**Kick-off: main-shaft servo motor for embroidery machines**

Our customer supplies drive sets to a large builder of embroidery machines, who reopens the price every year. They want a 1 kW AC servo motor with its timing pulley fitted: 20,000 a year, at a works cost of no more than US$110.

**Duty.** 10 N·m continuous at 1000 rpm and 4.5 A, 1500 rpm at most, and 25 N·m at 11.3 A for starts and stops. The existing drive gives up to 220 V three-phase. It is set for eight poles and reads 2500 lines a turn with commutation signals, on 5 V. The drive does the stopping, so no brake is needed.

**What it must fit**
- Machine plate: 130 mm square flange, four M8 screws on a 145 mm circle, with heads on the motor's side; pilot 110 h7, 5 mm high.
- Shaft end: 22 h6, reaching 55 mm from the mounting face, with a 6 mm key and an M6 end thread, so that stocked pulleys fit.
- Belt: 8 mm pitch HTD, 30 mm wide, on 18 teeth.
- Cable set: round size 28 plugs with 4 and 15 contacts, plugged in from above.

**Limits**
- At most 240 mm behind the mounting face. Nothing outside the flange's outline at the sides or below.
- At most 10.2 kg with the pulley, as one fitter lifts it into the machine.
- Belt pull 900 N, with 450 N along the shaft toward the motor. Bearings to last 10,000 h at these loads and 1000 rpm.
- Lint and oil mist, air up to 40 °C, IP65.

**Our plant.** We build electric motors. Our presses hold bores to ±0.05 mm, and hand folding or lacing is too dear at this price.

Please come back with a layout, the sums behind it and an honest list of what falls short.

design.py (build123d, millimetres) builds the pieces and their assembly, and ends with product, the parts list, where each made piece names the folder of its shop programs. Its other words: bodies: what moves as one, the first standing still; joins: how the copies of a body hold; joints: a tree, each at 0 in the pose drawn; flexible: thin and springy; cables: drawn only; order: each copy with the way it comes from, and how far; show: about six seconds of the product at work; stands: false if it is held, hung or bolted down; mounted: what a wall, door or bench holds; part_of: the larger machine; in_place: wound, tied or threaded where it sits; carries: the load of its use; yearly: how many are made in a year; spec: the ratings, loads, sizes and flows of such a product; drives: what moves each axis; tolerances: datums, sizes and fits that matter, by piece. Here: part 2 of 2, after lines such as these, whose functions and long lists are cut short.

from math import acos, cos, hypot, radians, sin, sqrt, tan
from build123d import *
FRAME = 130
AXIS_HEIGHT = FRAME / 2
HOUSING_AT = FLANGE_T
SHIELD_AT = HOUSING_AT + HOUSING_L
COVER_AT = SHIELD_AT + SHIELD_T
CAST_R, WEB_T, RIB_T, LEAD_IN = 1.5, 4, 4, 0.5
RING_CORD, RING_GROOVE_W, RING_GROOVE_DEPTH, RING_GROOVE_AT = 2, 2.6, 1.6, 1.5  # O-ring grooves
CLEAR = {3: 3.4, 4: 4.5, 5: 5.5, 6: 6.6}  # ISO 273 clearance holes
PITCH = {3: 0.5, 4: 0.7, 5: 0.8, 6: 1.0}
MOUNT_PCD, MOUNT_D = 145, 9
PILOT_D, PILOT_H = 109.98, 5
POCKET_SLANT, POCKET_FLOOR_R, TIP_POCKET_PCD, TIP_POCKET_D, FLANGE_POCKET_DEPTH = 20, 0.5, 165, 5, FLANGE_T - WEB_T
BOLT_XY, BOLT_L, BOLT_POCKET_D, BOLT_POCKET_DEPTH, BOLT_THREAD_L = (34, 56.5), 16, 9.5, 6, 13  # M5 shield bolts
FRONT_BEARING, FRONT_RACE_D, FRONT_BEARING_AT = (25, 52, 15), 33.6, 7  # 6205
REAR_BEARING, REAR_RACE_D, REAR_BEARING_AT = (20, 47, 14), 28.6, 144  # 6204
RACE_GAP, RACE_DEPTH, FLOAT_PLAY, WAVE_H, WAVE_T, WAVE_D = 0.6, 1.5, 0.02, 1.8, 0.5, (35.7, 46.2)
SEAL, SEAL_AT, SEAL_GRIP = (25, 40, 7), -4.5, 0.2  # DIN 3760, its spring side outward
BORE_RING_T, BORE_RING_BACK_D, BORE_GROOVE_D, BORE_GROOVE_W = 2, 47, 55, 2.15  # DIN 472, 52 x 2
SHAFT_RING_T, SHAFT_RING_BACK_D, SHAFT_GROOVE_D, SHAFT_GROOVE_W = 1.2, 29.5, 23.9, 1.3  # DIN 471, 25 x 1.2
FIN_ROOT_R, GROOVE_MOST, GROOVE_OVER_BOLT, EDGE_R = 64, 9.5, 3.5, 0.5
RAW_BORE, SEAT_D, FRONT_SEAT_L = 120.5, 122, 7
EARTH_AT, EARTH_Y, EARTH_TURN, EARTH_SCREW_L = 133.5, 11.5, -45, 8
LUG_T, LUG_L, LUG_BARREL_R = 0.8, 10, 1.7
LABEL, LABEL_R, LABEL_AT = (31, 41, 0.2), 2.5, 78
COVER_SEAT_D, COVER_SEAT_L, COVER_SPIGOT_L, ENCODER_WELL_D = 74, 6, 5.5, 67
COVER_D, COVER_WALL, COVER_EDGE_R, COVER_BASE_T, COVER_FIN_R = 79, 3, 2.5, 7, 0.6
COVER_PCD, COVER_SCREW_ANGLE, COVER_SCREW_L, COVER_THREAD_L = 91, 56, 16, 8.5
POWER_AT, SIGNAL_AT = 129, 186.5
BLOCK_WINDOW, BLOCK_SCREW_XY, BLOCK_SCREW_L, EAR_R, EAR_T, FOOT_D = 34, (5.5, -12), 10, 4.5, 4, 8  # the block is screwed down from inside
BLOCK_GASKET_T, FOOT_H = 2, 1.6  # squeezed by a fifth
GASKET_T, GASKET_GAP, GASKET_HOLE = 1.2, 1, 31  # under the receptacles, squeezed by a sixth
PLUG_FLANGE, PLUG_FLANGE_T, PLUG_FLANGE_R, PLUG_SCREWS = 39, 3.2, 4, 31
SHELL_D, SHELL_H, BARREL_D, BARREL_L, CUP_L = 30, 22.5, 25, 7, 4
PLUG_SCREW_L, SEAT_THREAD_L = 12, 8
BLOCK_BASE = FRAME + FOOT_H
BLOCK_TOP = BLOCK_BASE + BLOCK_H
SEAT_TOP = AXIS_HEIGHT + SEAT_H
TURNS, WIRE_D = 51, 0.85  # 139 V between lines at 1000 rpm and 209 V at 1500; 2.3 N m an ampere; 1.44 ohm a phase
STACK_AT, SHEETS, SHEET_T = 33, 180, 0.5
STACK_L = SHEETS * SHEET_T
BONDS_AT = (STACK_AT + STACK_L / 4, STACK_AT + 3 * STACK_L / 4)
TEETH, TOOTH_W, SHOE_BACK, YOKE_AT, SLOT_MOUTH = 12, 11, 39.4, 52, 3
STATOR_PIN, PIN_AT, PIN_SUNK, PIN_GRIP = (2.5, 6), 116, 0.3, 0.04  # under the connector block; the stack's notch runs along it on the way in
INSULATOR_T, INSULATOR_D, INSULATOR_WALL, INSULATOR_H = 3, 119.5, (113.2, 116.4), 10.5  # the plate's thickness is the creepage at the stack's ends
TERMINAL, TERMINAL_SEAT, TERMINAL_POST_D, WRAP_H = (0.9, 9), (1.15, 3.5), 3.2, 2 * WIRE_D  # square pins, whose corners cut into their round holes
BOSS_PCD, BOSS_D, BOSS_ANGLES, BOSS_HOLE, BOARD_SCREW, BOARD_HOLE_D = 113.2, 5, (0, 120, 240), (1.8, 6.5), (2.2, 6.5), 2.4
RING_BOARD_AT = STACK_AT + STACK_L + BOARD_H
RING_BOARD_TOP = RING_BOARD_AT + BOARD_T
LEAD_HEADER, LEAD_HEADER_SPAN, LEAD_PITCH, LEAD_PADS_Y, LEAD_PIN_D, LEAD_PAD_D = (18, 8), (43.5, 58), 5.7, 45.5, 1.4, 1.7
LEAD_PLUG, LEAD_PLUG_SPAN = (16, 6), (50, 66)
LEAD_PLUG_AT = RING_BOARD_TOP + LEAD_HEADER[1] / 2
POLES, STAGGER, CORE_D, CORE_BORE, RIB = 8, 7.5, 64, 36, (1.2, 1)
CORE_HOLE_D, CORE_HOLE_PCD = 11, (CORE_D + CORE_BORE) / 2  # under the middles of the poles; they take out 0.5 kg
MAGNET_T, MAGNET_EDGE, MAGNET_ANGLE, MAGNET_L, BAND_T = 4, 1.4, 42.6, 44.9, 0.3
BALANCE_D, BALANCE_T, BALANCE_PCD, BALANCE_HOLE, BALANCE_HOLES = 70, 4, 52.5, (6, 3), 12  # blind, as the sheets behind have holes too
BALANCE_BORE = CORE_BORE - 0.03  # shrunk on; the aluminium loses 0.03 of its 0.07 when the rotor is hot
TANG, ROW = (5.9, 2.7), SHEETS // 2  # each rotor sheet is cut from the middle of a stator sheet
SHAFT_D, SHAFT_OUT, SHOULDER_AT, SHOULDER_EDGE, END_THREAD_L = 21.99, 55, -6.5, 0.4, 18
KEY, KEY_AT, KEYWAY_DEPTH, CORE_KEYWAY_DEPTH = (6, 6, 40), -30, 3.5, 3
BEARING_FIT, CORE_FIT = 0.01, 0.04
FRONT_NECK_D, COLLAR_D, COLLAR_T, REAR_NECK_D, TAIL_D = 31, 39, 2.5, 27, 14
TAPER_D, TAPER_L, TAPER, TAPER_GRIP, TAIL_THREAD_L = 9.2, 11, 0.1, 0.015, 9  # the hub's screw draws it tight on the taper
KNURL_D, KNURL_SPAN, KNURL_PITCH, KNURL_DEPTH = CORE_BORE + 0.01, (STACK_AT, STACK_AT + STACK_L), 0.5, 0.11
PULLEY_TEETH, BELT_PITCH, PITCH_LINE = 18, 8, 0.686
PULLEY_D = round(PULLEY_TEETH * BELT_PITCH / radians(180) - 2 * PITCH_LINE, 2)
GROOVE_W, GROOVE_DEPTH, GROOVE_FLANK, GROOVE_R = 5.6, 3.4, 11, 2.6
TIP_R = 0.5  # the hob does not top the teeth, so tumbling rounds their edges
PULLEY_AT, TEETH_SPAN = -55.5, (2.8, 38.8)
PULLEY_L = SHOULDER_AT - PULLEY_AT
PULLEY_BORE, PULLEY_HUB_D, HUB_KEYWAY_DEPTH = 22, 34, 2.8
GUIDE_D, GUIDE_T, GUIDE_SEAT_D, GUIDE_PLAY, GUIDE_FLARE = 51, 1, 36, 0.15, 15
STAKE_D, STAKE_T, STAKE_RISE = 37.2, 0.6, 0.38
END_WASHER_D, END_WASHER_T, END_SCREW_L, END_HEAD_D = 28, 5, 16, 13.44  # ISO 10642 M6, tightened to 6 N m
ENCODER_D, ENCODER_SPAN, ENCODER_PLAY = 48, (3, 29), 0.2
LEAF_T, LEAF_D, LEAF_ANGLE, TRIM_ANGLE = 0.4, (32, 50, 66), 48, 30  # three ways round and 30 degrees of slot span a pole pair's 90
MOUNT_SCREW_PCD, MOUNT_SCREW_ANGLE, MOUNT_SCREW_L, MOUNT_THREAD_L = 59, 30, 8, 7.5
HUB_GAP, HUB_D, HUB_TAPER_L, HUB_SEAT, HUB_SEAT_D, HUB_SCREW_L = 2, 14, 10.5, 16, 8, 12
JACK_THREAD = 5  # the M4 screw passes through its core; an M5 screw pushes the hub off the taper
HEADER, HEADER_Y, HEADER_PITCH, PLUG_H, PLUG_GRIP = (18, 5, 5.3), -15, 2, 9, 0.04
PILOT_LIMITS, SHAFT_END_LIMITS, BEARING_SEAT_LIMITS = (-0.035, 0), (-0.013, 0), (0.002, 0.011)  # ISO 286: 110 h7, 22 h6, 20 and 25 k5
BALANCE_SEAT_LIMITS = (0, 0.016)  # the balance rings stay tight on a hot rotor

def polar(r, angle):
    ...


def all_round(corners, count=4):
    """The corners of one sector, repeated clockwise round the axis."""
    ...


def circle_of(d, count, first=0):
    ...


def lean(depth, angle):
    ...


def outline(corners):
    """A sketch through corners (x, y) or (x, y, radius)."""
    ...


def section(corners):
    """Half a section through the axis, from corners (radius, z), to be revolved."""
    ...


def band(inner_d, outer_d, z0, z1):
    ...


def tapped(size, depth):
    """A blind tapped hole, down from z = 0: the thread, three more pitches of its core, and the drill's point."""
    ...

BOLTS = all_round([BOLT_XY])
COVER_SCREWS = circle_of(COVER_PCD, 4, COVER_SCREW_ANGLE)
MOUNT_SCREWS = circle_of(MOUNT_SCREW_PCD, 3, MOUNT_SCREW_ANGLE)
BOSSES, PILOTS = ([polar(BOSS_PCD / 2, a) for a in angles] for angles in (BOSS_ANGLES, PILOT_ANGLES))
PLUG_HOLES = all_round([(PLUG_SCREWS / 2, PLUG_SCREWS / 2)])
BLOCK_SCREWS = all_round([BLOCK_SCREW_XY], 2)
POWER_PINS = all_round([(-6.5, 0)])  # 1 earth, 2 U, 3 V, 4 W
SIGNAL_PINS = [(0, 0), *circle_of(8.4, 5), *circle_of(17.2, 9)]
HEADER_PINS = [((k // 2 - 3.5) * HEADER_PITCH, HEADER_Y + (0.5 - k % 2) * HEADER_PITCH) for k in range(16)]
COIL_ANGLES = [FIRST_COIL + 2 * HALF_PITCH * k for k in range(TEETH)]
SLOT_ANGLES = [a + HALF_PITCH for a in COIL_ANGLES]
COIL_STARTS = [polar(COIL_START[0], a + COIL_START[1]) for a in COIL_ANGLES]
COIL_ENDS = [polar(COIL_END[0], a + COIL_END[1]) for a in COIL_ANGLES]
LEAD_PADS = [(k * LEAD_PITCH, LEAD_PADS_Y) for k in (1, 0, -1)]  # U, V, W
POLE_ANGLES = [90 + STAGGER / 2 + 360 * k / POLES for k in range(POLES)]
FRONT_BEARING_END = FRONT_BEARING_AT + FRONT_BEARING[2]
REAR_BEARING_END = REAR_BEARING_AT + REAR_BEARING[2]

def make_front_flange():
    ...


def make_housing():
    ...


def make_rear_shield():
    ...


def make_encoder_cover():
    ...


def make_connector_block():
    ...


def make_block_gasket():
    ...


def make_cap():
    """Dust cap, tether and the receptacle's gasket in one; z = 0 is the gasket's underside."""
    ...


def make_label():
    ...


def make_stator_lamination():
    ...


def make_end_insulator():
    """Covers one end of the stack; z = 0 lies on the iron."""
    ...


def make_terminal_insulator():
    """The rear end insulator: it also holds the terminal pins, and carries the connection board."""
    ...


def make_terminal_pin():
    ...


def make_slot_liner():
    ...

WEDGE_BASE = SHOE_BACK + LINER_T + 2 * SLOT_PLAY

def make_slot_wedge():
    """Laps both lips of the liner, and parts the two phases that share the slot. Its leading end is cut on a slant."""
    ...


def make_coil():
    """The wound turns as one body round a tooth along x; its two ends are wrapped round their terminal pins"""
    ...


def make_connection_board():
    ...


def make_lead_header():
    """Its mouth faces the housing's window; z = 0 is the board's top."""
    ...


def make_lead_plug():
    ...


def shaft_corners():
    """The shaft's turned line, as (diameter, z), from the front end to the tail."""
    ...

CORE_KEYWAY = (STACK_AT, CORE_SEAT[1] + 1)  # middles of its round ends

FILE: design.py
def make_shaft():
    tail = COVER_AT + TAPER_L
    with BuildPart() as shaft:
        revolve(section([(0, -SHAFT_OUT), *((d / 2, z) for d, z in shaft_corners()), (0, tail)]), Axis.Z)
        revolve(band(SHAFT_GROOVE_D, COLLAR_D, FRONT_BEARING_AT - SHAFT_GROOVE_W, FRONT_BEARING_AT), Axis.Z, mode=Mode.SUBTRACT)
        revolve(band(KNURL_D, COLLAR_D, *KNURL_SPAN), Axis.Z, mode=Mode.SUBTRACT)
        # Keyways for the pulley and for the tangs of the rotor sheets
        for floor, at, length in [(PULLEY_BORE / 2 - KEYWAY_DEPTH, KEY_AT, KEY[2]), (CORE_BORE / 2 - CORE_KEYWAY_DEPTH, sum(CORE_KEYWAY) / 2, CORE_KEYWAY[1] - CORE_KEYWAY[0] + KEY[0])]:
            with BuildSketch(Plane((0, floor, at), x_dir=(0, 0, 1), z_dir=(0, 1, 0))):
                SlotOverall(length, KEY[0])
            extrude(amount=KEY[1], mode=Mode.SUBTRACT)
        with Locations(Pos(0, 0, -SHAFT_OUT) * Rot(180, 0, 0)):
            add(tapped(6, END_THREAD_L), mode=Mode.SUBTRACT)
        with Locations((0, 0, tail)):
            add(tapped(4, TAIL_THREAD_L), mode=Mode.SUBTRACT)
    return shaft.part


def rotor_sheet_sketch():
    """The tang stands half the stagger off a pole, so the rear row is the same sheet turned over."""
    with BuildSketch() as sketch:
        Circle(CORE_D / 2)
        with PolarLocations(CORE_D / 2, POLES, POLE_ANGLES[0] + 180 / POLES):
            RectangleRounded(2 * RIB[1], RIB[0], 0.3)
        Circle(CORE_BORE / 2, mode=Mode.SUBTRACT)
        with Locations((0, CORE_BORE / 2)):
            RectangleRounded(TANG[0], 2 * TANG[1], 0.4)
        with PolarLocations(CORE_HOLE_PCD / 2, POLES, POLE_ANGLES[0]):
            Circle(CORE_HOLE_D / 2, mode=Mode.SUBTRACT)
    return sketch.sketch


def make_rotor_lamination():
    with BuildPart() as sheet:
        extrude(rotor_sheet_sketch(), amount=SHEET_T)
    return sheet.part


def make_magnet():
    r, half = CORE_D / 2, MAGNET_ANGLE / 2
    with BuildPart() as magnet:
        with BuildSketch():
            with BuildLine():
                ThreePointArc(polar(r, -half), (r, 0), polar(r, half))
                Line(polar(r, half), polar(r + MAGNET_EDGE, half))
                ThreePointArc(polar(r + MAGNET_EDGE, half), (r + MAGNET_T, 0), polar(r + MAGNET_EDGE, -half))
                Line(polar(r + MAGNET_EDGE, -half), polar(r, -half))
            make_face()
        extrude(amount=MAGNET_L / 2, both=True)
    return magnet.part


def make_rotor_band():
    d = CORE_D + 2 * MAGNET_T
    with BuildPart() as wrap:
        revolve(band(d, d + 2 * BAND_T, 0, STACK_L), Axis.Z)
    return wrap.part


def make_balance_ring():
    """Its blind holes take the balancing putty; z = 0 lies on the rotor sheets."""
    r, (hole_d, hole_depth) = BALANCE_BORE / 2, BALANCE_HOLE
    with BuildPart() as ring:
        revolve(section([(r + LEAD_IN, 0), (BALANCE_D / 2, 0), (BALANCE_D / 2, BALANCE_T), (r + LEAD_IN, BALANCE_T), (r, BALANCE_T - LEAD_IN), (r, LEAD_IN)]), Axis.Z)
        with Locations(*[(x, y, BALANCE_T) for x, y in circle_of(BALANCE_PCD, BALANCE_HOLES)]):
            Hole(hole_d / 2, depth=hole_depth)
    return ring.part


def pulley_teeth_sketch():
    r, mouth = PULLEY_D / 2, GROOVE_W / 2
    tip, root = sqrt(r**2 - mouth**2), r - GROOVE_DEPTH
    foot = mouth - lean(tip - root, GROOVE_FLANK)
    return outline(all_round([(tip, mouth, TIP_R), (root, foot, GROOVE_R), (root, -foot, GROOVE_R), (tip, -mouth, TIP_R)], PULLEY_TEETH))


def pulley_blank(staked=False):
    """As turned, a raised rim stands beside each flange seat; staking spreads it over the flange."""
    (front, rear), hub, seat, r = TEETH_SPAN, PULLEY_HUB_D / 2, GUIDE_SEAT_D / 2, PULLEY_BORE / 2
    rim = GUIDE_T + STAKE_T + (0 if staked else STAKE_RISE)
    with BuildPart() as pulley:
        extrude(pulley_teeth_sketch().moved(Pos(0, 0, front)), amount=rear - front)
        revolve(section([(0, 0), (hub, 0), (hub, front - rim), (seat, front - rim), (seat, rear + rim), (hub, rear + rim), (hub, PULLEY_L), (0, PULLEY_L)]), Axis.Z)
        revolve(section([(0, 0), (r, 0), (r, PULLEY_L - SHOULDER_EDGE), (r + SHOULDER_EDGE, PULLEY_L), (0, PULLEY_L)]), Axis.Z, mode=Mode.SUBTRACT)
        Box(KEY[0], r + HUB_KEYWAY_DEPTH, PULLEY_L, align=(Align.CENTER, Align.MIN, Align.MIN), mode=Mode.SUBTRACT)
    return pulley.part


def make_pulley():
    front, rear = TEETH_SPAN[0] - GUIDE_T, TEETH_SPAN[1] + GUIDE_T
    with BuildPart() as pulley:
        add(pulley_blank(staked=True))
        revolve(band(PULLEY_HUB_D, STAKE_D, front - STAKE_T, front), Axis.Z)
        revolve(band(PULLEY_HUB_D, STAKE_D, rear, rear + STAKE_T), Axis.Z)
    return pulley.part


def guide_corners(inner, outer):
    """The pulley flange's section between two radii: flat over the teeth, then flared."""
    knee = PULLEY_D / 2 + 0.5
    rise = lean(outer - knee, GUIDE_FLARE)
    return [(inner, 0), (knee, 0, 3 + GUIDE_T), (outer, rise), (outer, rise + GUIDE_T / cos(radians(GUIDE_FLARE))), (knee - lean(GUIDE_T, GUIDE_FLARE / 2), GUIDE_T, 3), (inner, GUIDE_T)]


def make_pulley_flange():
    with BuildPart() as guide:
        revolve(section(guide_corners((GUIDE_SEAT_D + GUIDE_PLAY) / 2, GUIDE_D / 2)), Axis.Z)
    return guide.part


def make_pulley_washer():
    with BuildPart() as washer:
        revolve(band(CLEAR[6], END_WASHER_D, 0, END_WASHER_T), Axis.Z)
        with Locations((0, 0, END_WASHER_T)):
            CounterSinkHole(CLEAR[6] / 2, END_HEAD_D / 2, END_WASHER_T, 90)
    return washer.part


# ================================================================ Encoder


def make_encoder_body():
    """The closed case with its leaf-spring coupling and its socket (Hirose DF11, 2 x 8 at 2 mm); z = 0 lies on the rear shield."""
    (bottom, top), (root, knee, toe), r = ENCODER_SPAN, (d / 2 for d in LEAF_D), ENCODER_D / 2
    bore, (length, width, height) = (HUB_D + ENCODER_PLAY) / 2, HEADER
    leaf = section([(root, bottom), (knee, bottom), (knee, LEAF_T), (toe, LEAF_T), (toe, 0), (knee - LEAF_T, 0), (knee - LEAF_T, bottom - LEAF_T), (root, bottom - LEAF_T)])
    with BuildPart() as body:
        revolve(section([(bore, bottom), (r, bottom), (r, top, 1.5), (bore, top)]), Axis.Z)
        # Three leaves give along and across the axis, but not round it; their slots trim the commutation
        with PolarLocations(0, 3, MOUNT_SCREW_ANGLE - LEAF_ANGLE / 2):
            add(Solid.revolve(leaf, LEAF_ANGLE, Axis.Z))
        with BuildSketch():
            with PolarLocations(0, 3, MOUNT_SCREW_ANGLE):
                SlotArc(Edge.make_circle(MOUNT_SCREW_PCD / 2, start_angle=-TRIM_ANGLE / 2, end_angle=TRIM_ANGLE / 2), CLEAR[3])
        extrude(amount=LEAF_T, mode=Mode.SUBTRACT)
        with Locations((0, HEADER_Y, top)):
            Box(length, width, height, align=(Align.CENTER, Align.CENTER, Align.MIN))
        with BuildSketch(Plane.XY.offset(top + 1.5)):
            add(plug_sketch())
        extrude(amount=height, mode=Mode.SUBTRACT)
    return body.part


def make_encoder_hub():
    """The encoder's hollow shaft."""
    mouth, length, core = TAPER_D - TAPER * HUB_GAP - TAPER_GRIP, ENCODER_SPAN[1] - HUB_GAP, JACK_THREAD - PITCH[JACK_THREAD]
    with BuildPart() as hub:
        revolve(section([(mouth / 2, 0), (HUB_D / 2, 0), (HUB_D / 2, length), (HUB_SEAT_D / 2, length), (HUB_SEAT_D / 2, HUB_SEAT), (core / 2, HUB_SEAT), (core / 2, HUB_TAPER_L),
                         ((mouth - TAPER * HUB_TAPER_L) / 2, HUB_TAPER_L)]), Axis.Z)
    return hub.part


def plug_sketch(grip=0):
    length, width, _ = HEADER
    x, y = (length + grip) / 2 - 0.5, (width + grip) / 2 - 0.5
    return outline([(-x, -y), (x, -y), (x, y), (1, y), (1, y + 0.5), (-1, y + 0.5), (-1, y), (-x, y)]).moved(Pos(0, HEADER_Y))


def make_encoder_plug():
    with BuildPart() as plug:
        extrude(plug_sketch(PLUG_GRIP).moved(Pos(0, 0, 1.5)), amount=PLUG_H - 1.5)
        with BuildSketch(Plane.XY.offset(PLUG_H)):
            with Locations(*HEADER_PINS):
                Rectangle(1.4, 1.4)
        extrude(amount=-1, mode=Mode.SUBTRACT)
    return plug.part


# ================================================================ Bought parts


def make_receptacle(pins, pin_d):
    """z = 0 is the underside of its flange; solder cups hang below."""
    insert = SHELL_H - 13
    with BuildPart() as receptacle:
        with BuildSketch():
            RectangleRounded(PLUG_FLANGE, PLUG_FLANGE, PLUG_FLANGE_R)
            with Locations(*PLUG_HOLES):
                Circle(CLEAR[3] / 2, mode=Mode.SUBTRACT)
        extrude(amount=PLUG_FLANGE_T)
        fillet(receptacle.faces().sort_by(Axis.Z)[-1].outer_wire().edges(), EDGE_R)
        r = SHELL_D / 2
        revolve(section([(0, -BARREL_L), (BARREL_D / 2, -BARREL_L), (BARREL_D / 2, 0), (r + 1.5, 0), (r + 1.5, PLUG_FLANGE_T), (r, PLUG_FLANGE_T + 1.2), (r, SHELL_H - 0.7), (r - 0.7, SHELL_H), (r - 2, SHELL_H), (r - 2, insert), (0, insert)]), Axis.Z)
        with Locations((r - 2, 0, insert)):
            Box(2.4, 2.5, 11, align=(Align.CENTER, Align.CENTER, Align.MIN))  # key
        with Locations(*pins):
            add(Solid.revolve(section([(0, -BARREL_L - CUP_L), (pin_d / 2 + 0.4, -BARREL_L - CUP_L), (pin_d / 2 + 0.4, 0), (pin_d / 2, 0), (pin_d / 2, insert + 9, pin_d / 3), (0, insert + 9)]), 360, Axis.Z))
    return receptacle.part


def ball_track(bearing, race_d, play):
    """The ring that the balls sweep."""
    bore, outside, width = bearing
    middle = (bore + outside) / 4
    return Solid.make_torus(middle, middle - race_d / 2 + RACE_DEPTH + play, Plane.XY.offset(width / 2))


def bearing_section(inner_d, outer_d, width):
    return section([(inner_d / 2, 0, 0.6), (outer_d / 2, 0, 0.6), (outer_d / 2, width, 0.6), (inner_d / 2, width, 0.6)])


def make_inner_ring(bearing, race_d):
    with BuildPart() as ring:
        revolve(bearing_section(bearing[0], race_d, bearing[2]), Axis.Z)
        add(ball_track(bearing, race_d, 0.02), mode=Mode.SUBTRACT)
    return ring.part


def make_outer_ring(bearing, race_d):
    """With the balls, cage and seals as one body"""
    with BuildPart() as ring:
        revolve(bearing_section(race_d + RACE_GAP, *bearing[1:]), Axis.Z)
        add(ball_track(bearing, race_d, 0))
    return ring.part


def make_shaft_seal():
    """z = 0 is its closed side, which goes into the bore first."""
    lip, r, w = SEAL[0] / 2 - 0.2, (SEAL[1] + SEAL_GRIP) / 2, SEAL[2]
    with BuildPart() as seal:
        revolve(section([(lip + 1.2, 0), (r - 0.5, 0), (r, 0.5), (r, w - 0.5), (r - 0.5, w), (r - 1.8, w), (r - 1.8, 1.8), (lip + 3, 1.8), (lip + 3, w - 1), (lip + 0.9, w - 1), (lip, w - 2.2), (lip + 1.2, 2)]), Axis.Z)
    return seal.part


def make_retaining_ring(groove_d, back_d, thickness):
    """A DIN 471 or 472 ring that sits at groove_d and reaches to back_d, with its gap and two eyes."""
    way = 1 if back_d > groove_d else -1
    eye = (groove_d + back_d) / 4 + way
    with BuildPart() as ring:
        with BuildSketch():
            Circle(max(groove_d, back_d) / 2)
            Circle(min(groove_d, back_d) / 2, mode=Mode.SUBTRACT)
            with Locations((-3.2, eye), (3.2, eye)):
                Circle(2)
                Circle(1, mode=Mode.SUBTRACT)
            Rectangle(2, groove_d + back_d, align=(Align.CENTER, Align.MIN), mode=Mode.SUBTRACT)
        extrude(amount=thickness)
    return ring.part


def make_wave_washer():
    """As fitted, 1.4 under its free height. Its waves run straight across"""
    wave, rise = (WAVE_D[0] + WAVE_D[1]) / 4, (WAVE_H - WAVE_T) / 2
    line = [(x * wave / 8, rise * (1 - cos(radians(45 * x)))) for x in range(-10, 11)]
    with BuildPart() as washer:
        with BuildSketch(Plane.XZ):
            with BuildLine():
                low, high = Spline(*line), Spline(*[(x, z + WAVE_T) for x, z in line])
                Line(low @ 0, high @ 0)
                Line(low @ 1, high @ 1)
            make_face()
        extrude(amount=WAVE_D[1], both=True)
        revolve(band(*WAVE_D, -1, WAVE_H + 1), Axis.Z, mode=Mode.INTERSECT)
    return washer.part


def make_o_ring(seat_d):
    with BuildPart() as ring:
        Torus((seat_d - RING_CORD) / 2, RING_CORD / 2)
    return ring.part


def make_stator_pin():
    """A slotted spring pin, as fitted."""
    d, length = STATOR_PIN
    r, bore, edge = (d + PIN_GRIP) / 2, 0.3 * d, d / 10
    with BuildPart() as spring_pin:
        revolve(section([(bore, 0), (r - edge, 0), (r, 2 * edge), (r, length - 2 * edge), (r - edge, length), (bore, length)]), Axis.Z)
        Box(d, edge, length, align=(Align.MIN, Align.CENTER, Align.MIN), mode=Mode.SUBTRACT)
    return spring_pin.part


def make_key():
    with BuildPart() as key:
        with BuildSketch():
            SlotOverall(KEY[2], KEY[0])
        extrude(amount=KEY[1])
    return key.part


def make_earth_lug():
    with BuildPart() as lug:
        with BuildSketch():
            Circle(4)
            Rectangle(3.4, 6, align=(Align.CENTER, Align.MAX))
            Circle(2.15, mode=Mode.SUBTRACT)
        extrude(amount=LUG_T)
        with BuildSketch(Plane.XZ.offset(5.2)):
            with Locations((0, LUG_BARREL_R)):
                Circle(LUG_BARREL_R)
        extrude(amount=LUG_L - 5.2)
    return lug.part


SOCKET_HEADS = {4: (7, 3), 5: (8.5, 4)}  # ISO 4762: head, key
PAN_HEADS = {2.2: (4.2, 1.8), 3: (5.6, 2.4), 4: (8, 3.1)}  # ISO 7045: head, height
SEMS = {3: (7, 0.5, 5.6, 0.8), 4: (9, 0.8, 7.2, 1)}  # captive washers: plain, its thickness, spring, its thickness


def make_socket_screw(size, length):
    head, key = SOCKET_HEADS[size]
    with BuildPart() as screw:
        revolve(section([(0, -length), (size * 0.38, -length), (size / 2, size * 0.12 - length), (size / 2, 0), (head / 2, 0), (head / 2, size * 0.9), (head / 2 - size * 0.1, size), (0, size)]), Axis.Z)
        with BuildSketch(Plane.XY.offset(size)):
            RegularPolygon(key / 2, 6, major_radius=False)
        extrude(amount=-size * 0.55, mode=Mode.SUBTRACT)
    return screw.part


def make_pulley_screw():
    """z = 0 is the top of its countersunk head."""
    r, head = 3, END_HEAD_D / 2
    with BuildPart() as screw:
        revolve(section([(0, -END_SCREW_L), (r - 0.6, -END_SCREW_L), (r, 0.6 - END_SCREW_L), (r, r - head), (head, 0), (0, 0)]), Axis.Z)
        with BuildSketch():
            RegularPolygon(2, 6, major_radius=False)
        extrude(amount=-2.5, mode=Mode.SUBTRACT)
    return screw.part


def washers_h(size):
    return SEMS[size][1] + SEMS[size][3]


def make_pan_screw(size, length, washers=False):
    """z = 0 is the face that bears on the work."""
    head, height = PAN_HEADS[size]
    lift, stack = 0, []
    if washers:
        plain, plain_t, spring, _ = SEMS[size]
        lift = washers_h(size)
        stack = [(plain / 2, 0), (plain / 2, plain_t), (spring / 2, plain_t), (spring / 2, lift - 0.15), (spring / 2 - 0.4, lift)]
    tip = lift - length
    with BuildPart() as screw:
        revolve(section([(0, tip), (size * 0.38, tip), (size / 2, tip + size * 0.12), (size / 2, 0), *stack, (head / 2, lift), (head / 2, lift + height * 0.8, height * 0.45), (head / 5, lift + height), (0, lift + height)]), Axis.Z)
        with BuildSketch(Plane.XY.offset(lift + height)):
            Rectangle(head * 0.55, size / 4.5)
            Rectangle(size / 4.5, head * 0.55)
        extrude(amount=-height * 0.65, mode=Mode.SUBTRACT)
    return screw.part


# ================================================================ Assembly


def on_axis(at, turn=0, x=0, y=0):
    """A piece on the motor's axis, so far behind the mounting face."""
    return Pos(at, 0, AXIS_HEIGHT) * Location(Plane.YZ) * Pos(x, y) * Rot(0, 0, turn)


def in_product(x, y, at):
    return [at, x, AXIS_HEIGHT + y]


OVER = Rot(0, 180, 0)  # turns a piece to face the front
STACK_MIDDLE = STACK_AT + STACK_L / 2
RING_MIDDLE = RING_GROOVE_AT + RING_GROOVE_W / 2
ENCODER_TOP = COVER_AT + ENCODER_SPAN[1]
SQUEEZE = (GASKET_T - GASKET_GAP) / 2  # on each face of a receptacle's gasket
RECEPTACLES = [(POWER_AT, BLOCK_TOP + GASKET_GAP), (SIGNAL_AT, SEAT_TOP + GASKET_GAP)]

if __name__ == "__main__":
    stator_sheet, rotor_sheet, magnet, coil = make_stator_lamination(), make_rotor_lamination(), make_magnet(), make_coil()
    terminal, liner, wedge, cap = make_terminal_pin(), make_slot_liner(), make_slot_wedge(), make_cap()
    balance_ring, pulley_flange, shield_ring = make_balance_ring(), make_pulley_flange(), make_o_ring(SEAT_D)
    bolt, cover_screw = make_socket_screw(5, BOLT_L), make_pan_screw(4, COVER_SCREW_L, True)
    block_screw, plug_screw = make_socket_screw(4, BLOCK_SCREW_L), make_pan_screw(3, PLUG_SCREW_L, True)
    mount_screw, board_screw = make_pan_screw(3, MOUNT_SCREW_L, True), make_pan_screw(*BOARD_SCREW)
    assembly = Compound(children=[
        on_axis(HOUSING_AT) * make_housing(),  # Housing-1
        on_axis(0) * make_front_flange(),  # Front flange-1
        on_axis(SHIELD_AT) * make_rear_shield(),  # Rear shield-1
        on_axis(COVER_AT) * make_encoder_cover(),  # Encoder cover-1
        *[on_axis(FLANGE_POCKET_DEPTH, 0, x, y) * OVER * bolt for x, y in BOLTS],  # Shield bolt
        *[on_axis(COVER_AT - BOLT_POCKET_DEPTH, 0, x, y) * bolt for x, y in BOLTS],  # Shield bolt
        *[on_axis(COVER_AT + COVER_BASE_T, 0, x, y) * cover_screw for x, y in COVER_SCREWS],  # Cover screw
        on_axis(HOUSING_AT + RING_MIDDLE) * shield_ring,  # Shield O-ring-1
        on_axis(SHIELD_AT - RING_MIDDLE) * shield_ring,  # Shield O-ring-2
        on_axis(COVER_AT + RING_MIDDLE) * make_o_ring(COVER_SEAT_D),  # Cover O-ring-1
        Pos(LABEL_AT, 0, FRAME) * make_label(),  # Label-1
        Pos(POWER_AT, 0, BLOCK_BASE - BLOCK_GASKET_T) * make_block_gasket(),  # Block gasket-1
        Pos(POWER_AT, 0, BLOCK_BASE) * make_connector_block(),  # Connector block-1
        *[Pos(POWER_AT + x, y, BLOCK_BASE + EAR_T) * block_screw for x, y in BLOCK_SCREWS],  # Block screw
        Pos(POWER_AT, 0, BLOCK_TOP - SQUEEZE) * cap,  # Cap-1
        Pos(SIGNAL_AT, 0, SEAT_TOP - SQUEEZE) * cap,  # Cap-2
        Pos(POWER_AT, 0, BLOCK_TOP + GASKET_GAP) * make_receptacle(POWER_PINS, 2.5),  # Power receptacle-1
        Pos(SIGNAL_AT, 0, SEAT_TOP + GASKET_GAP) * make_receptacle(SIGNAL_PINS, 1),  # Encoder receptacle-1
        *[Pos(at + x, y, z + PLUG_FLANGE_T) * plug_screw for at, z in RECEPTACLES for x, y in PLUG_HOLES],  # Receptacle screw
        Pos(EARTH_AT, EARTH_Y, FRAME) * Rot(0, 0, EARTH_TURN) * make_earth_lug(),  # Earth lug-1
        Pos(EARTH_AT, EARTH_Y, FRAME + LUG_T) * make_pan_screw(4, EARTH_SCREW_L, True),  # Earth screw-1
        *[on_axis(STACK_AT + k * SHEET_T) * stator_sheet for k in range(SHEETS)],  # Stator lamination
        Pos(PIN_AT, 0, FRAME - PIN_SUNK - STATOR_PIN[1]) * make_stator_pin(),  # Stator pin-1
        on_axis(STACK_AT) * OVER * make_end_insulator(),  # End insulator-1
        on_axis(STACK_AT + STACK_L) * make_terminal_insulator(),  # Terminal insulator-1
        *[on_axis(STACK_AT + STACK_L + INSULATOR_H - TERMINAL_SEAT[1], 0, x, y) * terminal for x, y in COIL_STARTS + COIL_ENDS],  # Terminal pin
        *[on_axis(STACK_MIDDLE, a) * liner for a in SLOT_ANGLES],  # Slot liner
        *[on_axis(STACK_MIDDLE, a, *polar(WEDGE_BASE, a)) * wedge for a in SLOT_ANGLES],  # Slot wedge

        *[on_axis(STACK_MIDDLE, a) * coil for a in COIL_ANGLES],  # Stator coil
        on_axis(RING_BOARD_AT) * make_connection_board(),  # Connection board-1
        *[on_axis(RING_BOARD_TOP, 0, x, y) * board_screw for x, y in BOSSES],  # Board screw
        on_axis(RING_BOARD_TOP) * make_lead_header(),  # Lead header-1
        on_axis(RING_BOARD_TOP) * make_lead_plug(),  # Lead plug-1
        on_axis(0) * make_shaft(),  # Shaft-1
        *[on_axis(STACK_AT + k * SHEET_T) * rotor_sheet for k in range(ROW)],  # Rotor lamination
        *[on_axis(STACK_MIDDLE + (k + 1) * SHEET_T) * OVER * rotor_sheet for k in range(ROW)],  # Rotor lamination
        *[on_axis(STACK_MIDDLE - STACK_L / 4, a) * magnet for a in POLE_ANGLES],  # Rotor magnet
        *[on_axis(STACK_MIDDLE + STACK_L / 4, a - STAGGER) * magnet for a in POLE_ANGLES],  # Rotor magnet
        on_axis(STACK_AT) * make_rotor_band(),  # Rotor band-1
        on_axis(STACK_AT) * OVER * balance_ring,  # Balance ring-1
        on_axis(STACK_AT + STACK_L) * balance_ring,  # Balance ring-2
        on_axis(FRONT_BEARING_AT) * make_inner_ring(FRONT_BEARING, FRONT_RACE_D),  # Front bearing inner ring-1
        on_axis(FRONT_BEARING_AT) * make_outer_ring(FRONT_BEARING, FRONT_RACE_D),  # Front bearing outer ring-1
        on_axis(REAR_BEARING_AT) * make_inner_ring(REAR_BEARING, REAR_RACE_D),  # Rear bearing inner ring-1
        on_axis(REAR_BEARING_AT) * make_outer_ring(REAR_BEARING, REAR_RACE_D),  # Rear bearing outer ring-1
        on_axis(FRONT_BEARING_END) * make_retaining_ring(BORE_GROOVE_D, BORE_RING_BACK_D, BORE_RING_T),  # Bore retaining ring-1
        on_axis(FRONT_BEARING_AT - SHAFT_RING_T) * make_retaining_ring(SHAFT_GROOVE_D, SHAFT_RING_BACK_D, SHAFT_RING_T),  # Shaft retaining ring-1
        on_axis(REAR_BEARING_END) * make_wave_washer(),  # Wave washer-1
        on_axis(SEAL_AT + SEAL[2]) * OVER * make_shaft_seal(),  # Shaft seal-1
        Pos(KEY_AT, 0, AXIS_HEIGHT + PULLEY_BORE / 2 - KEYWAY_DEPTH) * make_key(),  # Key-1
        on_axis(PULLEY_AT) * make_pulley(),  # Pulley-1
        on_axis(PULLEY_AT + TEETH_SPAN[0]) * OVER * pulley_flange,  # Pulley flange-1
        on_axis(PULLEY_AT + TEETH_SPAN[1]) * pulley_flange,  # Pulley flange-2
        on_axis(PULLEY_AT) * OVER * make_pulley_washer(),  # Pulley washer-1
        on_axis(PULLEY_AT - END_WASHER_T) * OVER * make_pulley_screw(),  # Pulley screw-1
        on_axis(COVER_AT) * make_encoder_body(),  # Encoder body-1
        on_axis(COVER_AT + HUB_GAP) * make_encoder_hub(),  # Encoder hub-1
        *[on_axis(COVER_AT + LEAF_T, 0, x, y) * mount_screw for x, y in MOUNT_SCREWS],  # Mount screw
        on_axis(COVER_AT + HUB_GAP + HUB_SEAT) * make_socket_screw(4, HUB_SCREW_L),  # Hub screw-1
        on_axis(ENCODER_TOP) * make_encoder_plug(),  # Encoder plug-1
    ])


def copies(name, count, first=1):
    return [f"{name}-{k}" for k in range(first, first + count)]


def made(name, material, finish, **more):
    return {name: {"folder": name.lower().replace(" ", "_"), "material": material, "finish": finish, **more}}


def sems(size, length):
    reach = length - washers_h(size)
    return {"bought": f"pan head screw M{size}x{length} with captive spring and plain washers", "material": "steel", "finish": "zinc steel",
            "threads": [{"male": True, "d": size, "pitch": PITCH[size], "from": [0, 0, 0], "to": [0, 0, -reach]}]}


def fit(drawn_d, z, nominal_d, limits):
    """A round seat on a piece's axis, held to limits about its nominal size."""
    return {"at": [0, 0, z], "d": drawn_d, "size": [round(nominal_d + limit - drawn_d, 3) for limit in limits]}


def wire(d, colour, *corners):
    """Straight from corner to corner, with bends of three diameters' radius."""
    points = [Vector(*corner) for corner in corners]
    ways = [(b - a).normalized() for a, b in zip(points, points[1:])]
    through = [(points[0], ways[0])]
    for corner, before, after in zip(points[1:], ways, ways[1:]):
        r, half = 3 * d, radians(before.get_angle(after)) / 2
        middle = corner + (after - before).normalized() * r * (1 / cos(half) - 1)
        through += [(corner - before * r * tan(half), before), (middle, (before + after).normalized()), (corner + after * r * tan(half), after)]
    through.append((points[-1], ways[-1]))
    return {"d": d, "finish": f"{colour} plastic", "through": [["frame", [round(v, 2) for v in p], [round(v, 3) for v in way]] for p, way in through]}


def in_block(corners):
    """Corners given from the middle of the block's floor."""
    return [(POWER_AT + x, y, FRAME + z) for x, y, z in corners]


def phase_lead(colour, rise, loop, pad, cup):
    """Up from the plug and through a loop in the block, which lets the receptacle be lifted aside, to its cup."""
    return wire(LEAD_D, colour, *(in_product(pad[0], y, LEAD_PLUG_AT) for y in (LEAD_PLUG_SPAN[1] - 2, FRAME / 2 + rise)), *in_block(loop), cup)


def earth_lead(cup):
    """From the lug round the block's floor."""
    on_lug = [(EARTH_AT + x, EARTH_Y + y, FRAME + LUG_BARREL_R) for x, y in (polar(reach, EARTH_TURN - 90) for reach in (LUG_L, LUG_L + EARTH_RUN))]
    return wire(LEAD_D, "green", *on_lug, *in_block(EARTH_LOOP), cup)


def signal_wire(k, cup):
    """It bows back round the encoder, so that the cover comes off far enough to pull the plug."""
    (x, y), row = HEADER_PINS[k], k % 2
    back = SIGNAL_LOOP_AT + row * HEADER_PITCH
    corners = [(x, y, ENCODER_TOP + PLUG_H - 1), (x, y, back), (x, ENCODER_D / 2 + 3 + row * HEADER_PITCH, back)]
    return wire(SIGNAL_D, ("white", "grey")[row], *(in_product(*corner) for corner in corners), (*cup[:2], cup[2] - 8), cup)


FRONT, REAR, UP = [-1, 0, 0], [1, 0, 0], [0, 0, 1]


def put(names, way, travel):
    return {"put": [names] if isinstance(names, str) else names, "from": way, "travel": travel}


def stacked(names, travel):
    return [{"put": names[:1]}, *(put(name, REAR, travel) for name in names[1:])]


def in_packs(name, sheets, size=15):
    """Sheets are bonded into packs as they leave the die, and the packs are stacked."""
    packs = [{"group": f"{name} pack {k // size + 1}", "steps": stacked(sheets[k:k + size], 2)} for k in range(0, len(sheets), size)]
    return [*packs, *stacked(["@" + pack["group"] for pack in packs], 2)]


STATOR_SHEETS, ROTOR_SHEETS, MAGNETS = copies("Stator lamination", SHEETS), copies("Rotor lamination", 2 * ROW), copies("Rotor magnet", 2 * POLES)
COILS, LINERS, WEDGES = copies("Stator coil", TEETH), copies("Slot liner", TEETH), copies("Slot wedge", TEETH)
MAGNET_ANGLES = POLE_ANGLES + [a - STAGGER for a in POLE_ANGLES]
POWER_CUPS, SIGNAL_CUPS = ([(at + x, y, z - BARREL_L - CUP_L) for x, y in pins] for (at, z), pins in zip(RECEPTACLES, (POWER_PINS, SIGNAL_PINS)))
SIGNAL_CUPS.sort(key=lambda cup: cup[1])
WIRED_CUPS = [cup for k in range(0, len(SIGNAL_CUPS), 2) for cup in sorted(SIGNAL_CUPS[k:k + 2])]  # of each pair, the inner wire takes the front cup
TERMINALS = copies("Terminal pin", 2 * TEETH)
LEAD_D, SIGNAL_D, SIGNAL_LOOP_AT = 1.9, 0.9, 208  # AWG 18 and AWG 26
PHASE_LOOPS = [("red", 8, [(-5, 11, 17), (-16, 9, 6), (-3, 0, 2)]), ("yellow", 8, [(-12, -6, 17), (-13, 8, 8), (8, 4, 6)]), ("blue", 7, [(-12, 2, 4), (-11, -15, 6), (1, -9, 10)])]
EARTH_RUN, EARTH_LOOP = 14, [(-6, -17, 2), (3, -11, 9), (-4, 0, 6)]
LOCKED = {"Housing-1": [*copies("Shield bolt", 8), *copies("Block screw", 2)], "Shaft-1": ["Pulley screw-1", "Hub screw-1"]}
ENCODER = "incremental encoder 48 mm, housed, 9 mm taper bore, 2500 lines, A B Z and 8-pole U V W, RS-422, 5 V 200 mA, -20 to 105 C"
PAINT = "#161616 paint"
CORE_STEEL = "electrical steel M400-50A"  # one strip for stator and rotor, bought with the bonding varnish that insulates its sheets

product = {
    "name": "AC servo motor, 130 mm flange, 1 kW, 10 N m",
    "yearly": 20000,
    "pieces": {
        **made("Housing", "aluminium 6063-T6", PAINT),
        **made("Front flange", "aluminium A380", PAINT),
        **made("Rear shield", "aluminium A380", PAINT),
        **made("Encoder cover", "aluminium A380", PAINT),
        **made("Connector block", "aluminium A380", PAINT),
        **made("Block gasket", "rubber NBR", "black rubber"),
        **made("Cap", "rubber NBR", "#2b2d30 rubber"),
        **made("Label", "PET", "#d9dee2 plastic"),
        **made("Stator lamination", CORE_STEEL, "steel"),
        **made("Rotor lamination", CORE_STEEL, "steel"),
        **made("End insulator", "PBT-GF30 V0", "#e8e2cf plastic"),
        **made("Terminal insulator", "PBT-GF30 V0", "#e8e2cf plastic"),
        **made("Slot liner", "PET", "#f2efe4 plastic"),
        **made("Slot wedge", "PPS-GF40", "#b59a62 plastic"),
        **made("Connection board", "FR4", "green"),
        **made("Shaft", "steel C45", "steel"),
        **made("Balance ring", "aluminium 5052-H32", "aluminium"),
        **made("Pulley", "steel C45", "#596066 steel", set=True),
        **made("Pulley flange", "steel DC01", "blackened steel"),
        **made("Pulley washer", "steel C45", "blackened steel"),
        "Stator coil": {"bought": f"enamelled copper winding wire {WIRE_D} mm, class F, {TURNS} turns, 220 V 4.5 A", "material": "copper", "finish": "copper", "grams": 61},
        "Terminal pin": {"bought": "pointed square terminal pin {} x {}, tinned brass".format(*TERMINAL), "material": "brass", "finish": "tin"},
        "Lead header": {"bought": f"keyed right-angle power connector, 3 tinned brass pins at {LEAD_PITCH}, 600 V 16 A, 130 C", "material": "PA6-GF30 V0", "finish": "black plastic", "grams": 3},
        "Lead plug": {"bought": f"keyed plug connector, 3 tinned brass crimp terminals at {LEAD_PITCH}, 600 V 16 A, 130 C", "material": "PA6-GF30 V0", "finish": "white plastic", "grams": 2.5},
        "Rotor magnet": {"bought": "NdFeB arc magnet N38SH, R32 x 4 x 45", "material": "NdFeB", "finish": "nickel", "grams": 26},
        "Rotor band": {"bought": "glass-fibre epoxy banding tape 0.3", "material": "glass fibre", "finish": "#cfc58f plastic", "grams": 11},
        "Front bearing inner ring": {"bought": "BEARING 6205", "grams": 35},
        "Front bearing outer ring": {"bought": "BEARING 6205", "grams": 93},
        "Rear bearing inner ring": {"bought": "BEARING 6204", "grams": 28},
        "Rear bearing outer ring": {"bought": "BEARING 6204", "grams": 78},
        "Bore retaining ring": {"bought": "circlip DIN 472 52 x 2", "material": "spring steel", "finish": "blackened steel", "flexible": True},
        "Shaft retaining ring": {"bought": "circlip DIN 471 25 x 1.2", "material": "spring steel", "finish": "blackened steel", "flexible": True},
        "Wave washer": {"bought": "wave spring washer 35.7 x 46.2 x 0.5, free height 3.2", "material": "spring steel", "finish": "blackened steel", "flexible": True},
        "Shaft seal": {"bought": "radial shaft seal DIN 3760 A 25 x 40 x 7 NBR", "material": "rubber NBR", "finish": "black rubber", "grams": 9},
        "Shield O-ring": {"bought": f"ORING {SEAT_D - 2 * RING_CORD}x{RING_CORD}"},
        "Cover O-ring": {"bought": f"ORING {COVER_SEAT_D - 2 * RING_CORD}x{RING_CORD}"},
        "Key": {"bought": "parallel key DIN 6885 A 6 x 6 x 40", "material": "steel C45", "finish": "steel"},
        "Power receptacle": {"bought": "round flange receptacle YD28, 4 pins, 500 V 25 A", "material": "zinc", "finish": "black paint", "grams": 55},
        "Encoder receptacle": {"bought": "round flange receptacle YD28, 15 pins, 5 A", "material": "zinc", "finish": "black paint", "grams": 55},
        "Earth lug": {"bought": "crimp ring terminal M4, 1.5 mm2", "material": "copper", "finish": "tin"},
        "Encoder body": {"bought": ENCODER, "material": "aluminium", "finish": "aluminium", "grams": 120},
        "Encoder hub": {"bought": ENCODER, "material": "stainless steel", "finish": "steel", "grams": 25},
        "Encoder plug": {"bought": "crimp plug DF11-16DS-2C", "material": "PA6-GF30 V0", "finish": "black plastic", "grams": 0.8},
        "Stator pin": {"bought": "slotted spring pin ISO 8752 {} x {}".format(*STATOR_PIN), "material": "spring steel", "finish": "blackened steel"},
        "Shield bolt": {"bought": f"ISO4762 M5x{BOLT_L}"},
        "Pulley screw": {"bought": f"ISO10642 M6x{END_SCREW_L}"},
        "Hub screw": {"bought": f"ISO4762 M4x{HUB_SCREW_L}"},
        "Block screw": {"bought": f"ISO4762 M4x{BLOCK_SCREW_L}"},
        "Board screw": {"bought": "TAPPING {}x{}".format(*BOARD_SCREW)},
        "Mount screw": sems(3, MOUNT_SCREW_L),
        "Cover screw": sems(4, COVER_SCREW_L),
        "Earth screw": sems(4, EARTH_SCREW_L),
        "Receptacle screw": sems(3, PLUG_SCREW_L),
    },
    "bodies": {
        "frame": ["Housing-1"],
        "rotor": ["Shaft-1", *ROTOR_SHEETS, *MAGNETS, "Rotor band-1", *copies("Balance ring", 2), "Front bearing inner ring-1", "Rear bearing inner ring-1", "Shaft retaining ring-1",
                  "Key-1", "Pulley-1", *copies("Pulley flange", 2), "Pulley washer-1", "Pulley screw-1", "Encoder hub-1", "Hub screw-1"],
    },
    "joins": [
        *[[a, b, "glue"] for sheets in (STATOR_SHEETS, ROTOR_SHEETS) for a, b in zip(sheets, sheets[1:])],  # the sheets' bonding varnish, baked
        [STATOR_SHEETS[0], "Housing-1", "press"],
        *[[STATOR_SHEETS[round((at - STACK_AT) / SHEET_T)], "Housing-1", "glue"] for at in BONDS_AT],  # heat-curing epoxy for 180 C
        *[[sheet, "Shaft-1", "press"] for sheet in ROTOR_SHEETS],  # on the knurl
        # The wire holds insulators, liners and wedges, and dipping varnish binds them all
        ["End insulator-1", STATOR_SHEETS[0], "glue"],
        ["Terminal insulator-1", STATOR_SHEETS[-1], "glue"],
        *[[liner, coil, "glue"] for liner, coil in zip(LINERS, COILS)],
        *[[wedge, liner, "glue"] for wedge, liner in zip(WEDGES, LINERS)],
        *[[coil, insulator, "glue"] for coil in COILS for insulator in ("End insulator-1", "Terminal insulator-1")],
        *[[terminal, "Terminal insulator-1", "press"] for terminal in TERMINALS],
        *[[terminal, coil, "solder"] for terminal, coil in zip(TERMINALS, 2 * COILS)],
        *[[piece, "Connection board-1", "solder"] for piece in (*TERMINALS, "Lead header-1")],
        *[[magnet, ROTOR_SHEETS[ROW // 2 + ROW * (k // POLES)], "glue"] for k, magnet in enumerate(MAGNETS)],  # bonded to all sheets of its row
        *[["Rotor band-1", magnet, "tie"] for magnet in MAGNETS],  # wound on and cured
        *[[ring, "Shaft-1", "press"] for ring in (*copies("Balance ring", 2), "Front bearing inner ring-1", "Rear bearing inner ring-1")],
        *[[guide, "Pulley-1", "stake"] for guide in copies("Pulley flange", 2)],
        *[[screw, piece, "glue"] for piece, screws in LOCKED.items() for screw in screws],  # thread locker that a hand key undoes
        ["Stator pin-1", "Housing-1", "press"],
        ["Shaft seal-1", "Front flange-1", "press"],
        ["Label-1", "Housing-1", "glue"],
        ["Block gasket-1", "Connector block-1", "glue"],  # self-adhesive on this side
        ["Encoder hub-1", "Shaft-1", "press"],  # a taper, drawn tight by the hub's screw
        # Each plug is held by its contacts and friction lock
        ["Lead plug-1", "Lead header-1", "press"],
        ["Encoder plug-1", "Encoder body-1", "press"],
    ],
    "joints": [{"name": "shaft", "type": "hinge", "on": "frame", "moves": "rotor", "at": [FRONT_BEARING_AT, 0, AXIS_HEIGHT], "axis": [1, 0, 0]}],
    "drives": [{"joint": "shaft", "by": [COILS[0], MAGNETS[0]], "rated": 10, "peak": 25, "speed": 9000, "brake": False}],
    # Power: up to 220 V three-phase from the external drive, 4.5 A rated and 11.3 A peak. Pins 2, 3, 4 of the power receptacle go by three
    #   leads and the keyed lead plug to U, V, W on the connection board, through four coils each, to the star. Pin 1 goes to the earth lug on the
    #   housing, whose seat is masked from paint. Shields, cover, block and both shells are earthed through their screws, whose seats and threads are bare too.
    # Encoder: 5 V, 200 mA from the drive. Its receptacle's 15 pins (shield, 5 V, 0 V and A, B, Z, U, V, W in pairs) go by 15 wires to
    #   the keyed plug on the encoder. The wires take the nearest cups, not the numbered ones
    # There is no brake or fan. Fuse, overload protection and stop circuit are the drive's, which cuts the three phases.
    "cables": [
        *[phase_lead(*lead, pad, cup) for lead, pad, cup in zip(PHASE_LOOPS, LEAD_PADS, POWER_CUPS[1:])],
        earth_lead(POWER_CUPS[0]),
        *[signal_wire(k, cup) for k, cup in enumerate(WIRED_CUPS)],
    ],
    "order": [
        *in_packs("stator", STATOR_SHEETS),
        put("End insulator-1", FRONT, 10),
        {"group": "terminals", "steps": [{"put": ["Terminal insulator-1"]}, put(TERMINALS, REAR, 10)]},
        put("@terminals", REAR, 10),
        put(LINERS, REAR, 110),
        {"put": COILS, "in_place": "wound"},  # in layers, by a needle, which also wraps the ends round their pins
        put(WEDGES, REAR, 115),
        {"group": "board", "steps": [{"put": ["Connection board-1"]}, put("Lead header-1", REAR, 10)]},
        put("@board", REAR, 10),
        put(copies("Board screw", 3), REAR, 15),
        {"group": "housing", "steps": [{"put": ["Housing-1"]}, put("Stator pin-1", UP, 8)]},
        put("@housing", FRONT, 135),  # at 150 degrees, with 0.27 of play and epoxy in its grooves; its pin finds the funnel and clocks the stack
        {"group": "front end", "steps": [
            {"put": ["Front flange-1"]},
            put(["Front bearing inner ring-1", "Front bearing outer ring-1"], REAR, 25),
            put("Bore retaining ring-1", REAR, 10),
            put("Shield O-ring-1", REAR, 15),
        ]},
        {"group": "spindle", "steps": [{"put": ["Shaft-1"]}, put("Balance ring-1", REAR, 150)]},  # at 240 degrees the ring clears the knurl's crests
        {"group": "rotor", "steps": [
            *in_packs("rotor", ROTOR_SHEETS),
            put("@spindle", FRONT, 145),
            put("Balance ring-2", REAR, 60),
            *[put(magnet, [0, *polar(1, a)], 10) for magnet, a in zip(MAGNETS, MAGNET_ANGLES)],
            {"put": ["Rotor band-1"], "in_place": "wound"},
            put(["Rear bearing inner ring-1", "Rear bearing outer ring-1"], REAR, 35),
            put("@front end", FRONT, 90),
            put("Shaft retaining ring-1", FRONT, 65),
            put("Shaft seal-1", FRONT, 60),
        ]},
        put("@rotor", FRONT, 170),
        put(copies("Shield bolt", 4), FRONT, 30),
        {"group": "rear end", "steps": [
            {"put": ["Rear shield-1"]},
            put("Wave washer-1", FRONT, 25),
            put("Shield O-ring-2", FRONT, 15),
            put("Cover O-ring-1", REAR, 10),
        ]},
        put("@rear end", REAR, 40),
        put(copies("Shield bolt", 4, 5), REAR, 30),
        put(["Encoder body-1", "Encoder hub-1"], REAR, 20),
        put("Hub screw-1", REAR, 30),  # the shaft is held by its keyway
        put(copies("Mount screw", 3), REAR, 40),  # direct current holds the rotor, and the body is turned in its slots until U switches
        {"group": "encoder plug", "steps": [{"put": ["Encoder receptacle-1"]}, put("Cap-2", UP, 40)]},
        {"group": "hood", "steps": [{"put": ["Encoder cover-1"]}, put("@encoder plug", UP, 20), put(copies("Receptacle screw", 4, 5), UP, 40)]},
        put("Encoder plug-1", REAR, 10),
        put("@hood", REAR, 30),
        put(copies("Cover screw", 4), REAR, 60),
        {"group": "block", "steps": [{"put": ["Connector block-1"]}, put("Block gasket-1", [0, 0, -1], 5)]},
        put("@block", UP, 10),
        put(copies("Block screw", 2), UP, 35),
        # Lug and lead plug hang on the receptacle, which is wired on the bench
        put("Earth lug-1", UP, 30),
        put("Earth screw-1", UP, 35),
        put("Lead plug-1", UP, 45),
        {"group": "power plug", "steps": [{"put": ["Power receptacle-1"]}, put("Cap-1", UP, 40)]},
        put("@power plug", UP, 20),
        put(copies("Receptacle screw", 4), UP, 40),
        put("Key-1", UP, 10),
        {"group": "pulley", "steps": [{"put": ["Pulley-1"]}, put("Pulley flange-1", FRONT, 10), put("Pulley flange-2", REAR, 15)]},
        put("@pulley", FRONT, 55),
        put("Pulley washer-1", FRONT, 5),
        put("Pulley screw-1", FRONT, 20),
        put("Label-1", UP, 5),
    ],
    "show": [
        {"move": {"shaft": 90}, "seconds": 1},
        {"move": {"shaft": -90}, "seconds": 1},
        {"move": {"shaft": 990}, "seconds": 3, "steady": True},
        {"move": {"shaft": 1080}, "seconds": 1},
    ],
    "carries": [{"on": ["Pulley-1"], "newtons": 900}],
    "stands": False,
    "mounted": ["Front flange-1"],
    "part_of": "embroidery machine",  # which has the belt and its guard
    "tolerances": {
        "Front flange": {"features": [fit(PILOT_D, -PILOT_H / 2, round(PILOT_D), PILOT_LIMITS)]},
        "Shaft": {"features": [
            fit(SHAFT_D, KEY_AT, PULLEY_BORE, SHAFT_END_LIMITS),
            *[fit(bore + BEARING_FIT, at + width / 2, bore, BEARING_SEAT_LIMITS) for (bore, _, width), at in ((FRONT_BEARING, FRONT_BEARING_AT), (REAR_BEARING, REAR_BEARING_AT))],
            *[fit(CORE_BORE + CORE_FIT, at, CORE_BORE + CORE_FIT, BALANCE_SEAT_LIMITS) for at in (STACK_AT - BALANCE_T / 2, STACK_AT + STACK_L + BALANCE_T / 2)],
        ]},
        "Balance ring": {"features": [{"at": [0, -BALANCE_BORE / 2, BALANCE_T / 2], "size": "H7"}]},
    },
    "spec": {
        "grams": 10200,
        "volts": 220, "watts": 1000, "ip": 65,
        "mates": [["Front flange-1", f"PCD {MOUNT_PCD}"]],
        "loads": [{"joint": "shaft", "newton_metres": 25}, {"on": "Pulley-1", "newtons": 900, "way": [0, 0, -1]}, {"on": "Shaft-1", "newtons": 450, "way": [1, 0, 0]}],
    },
}
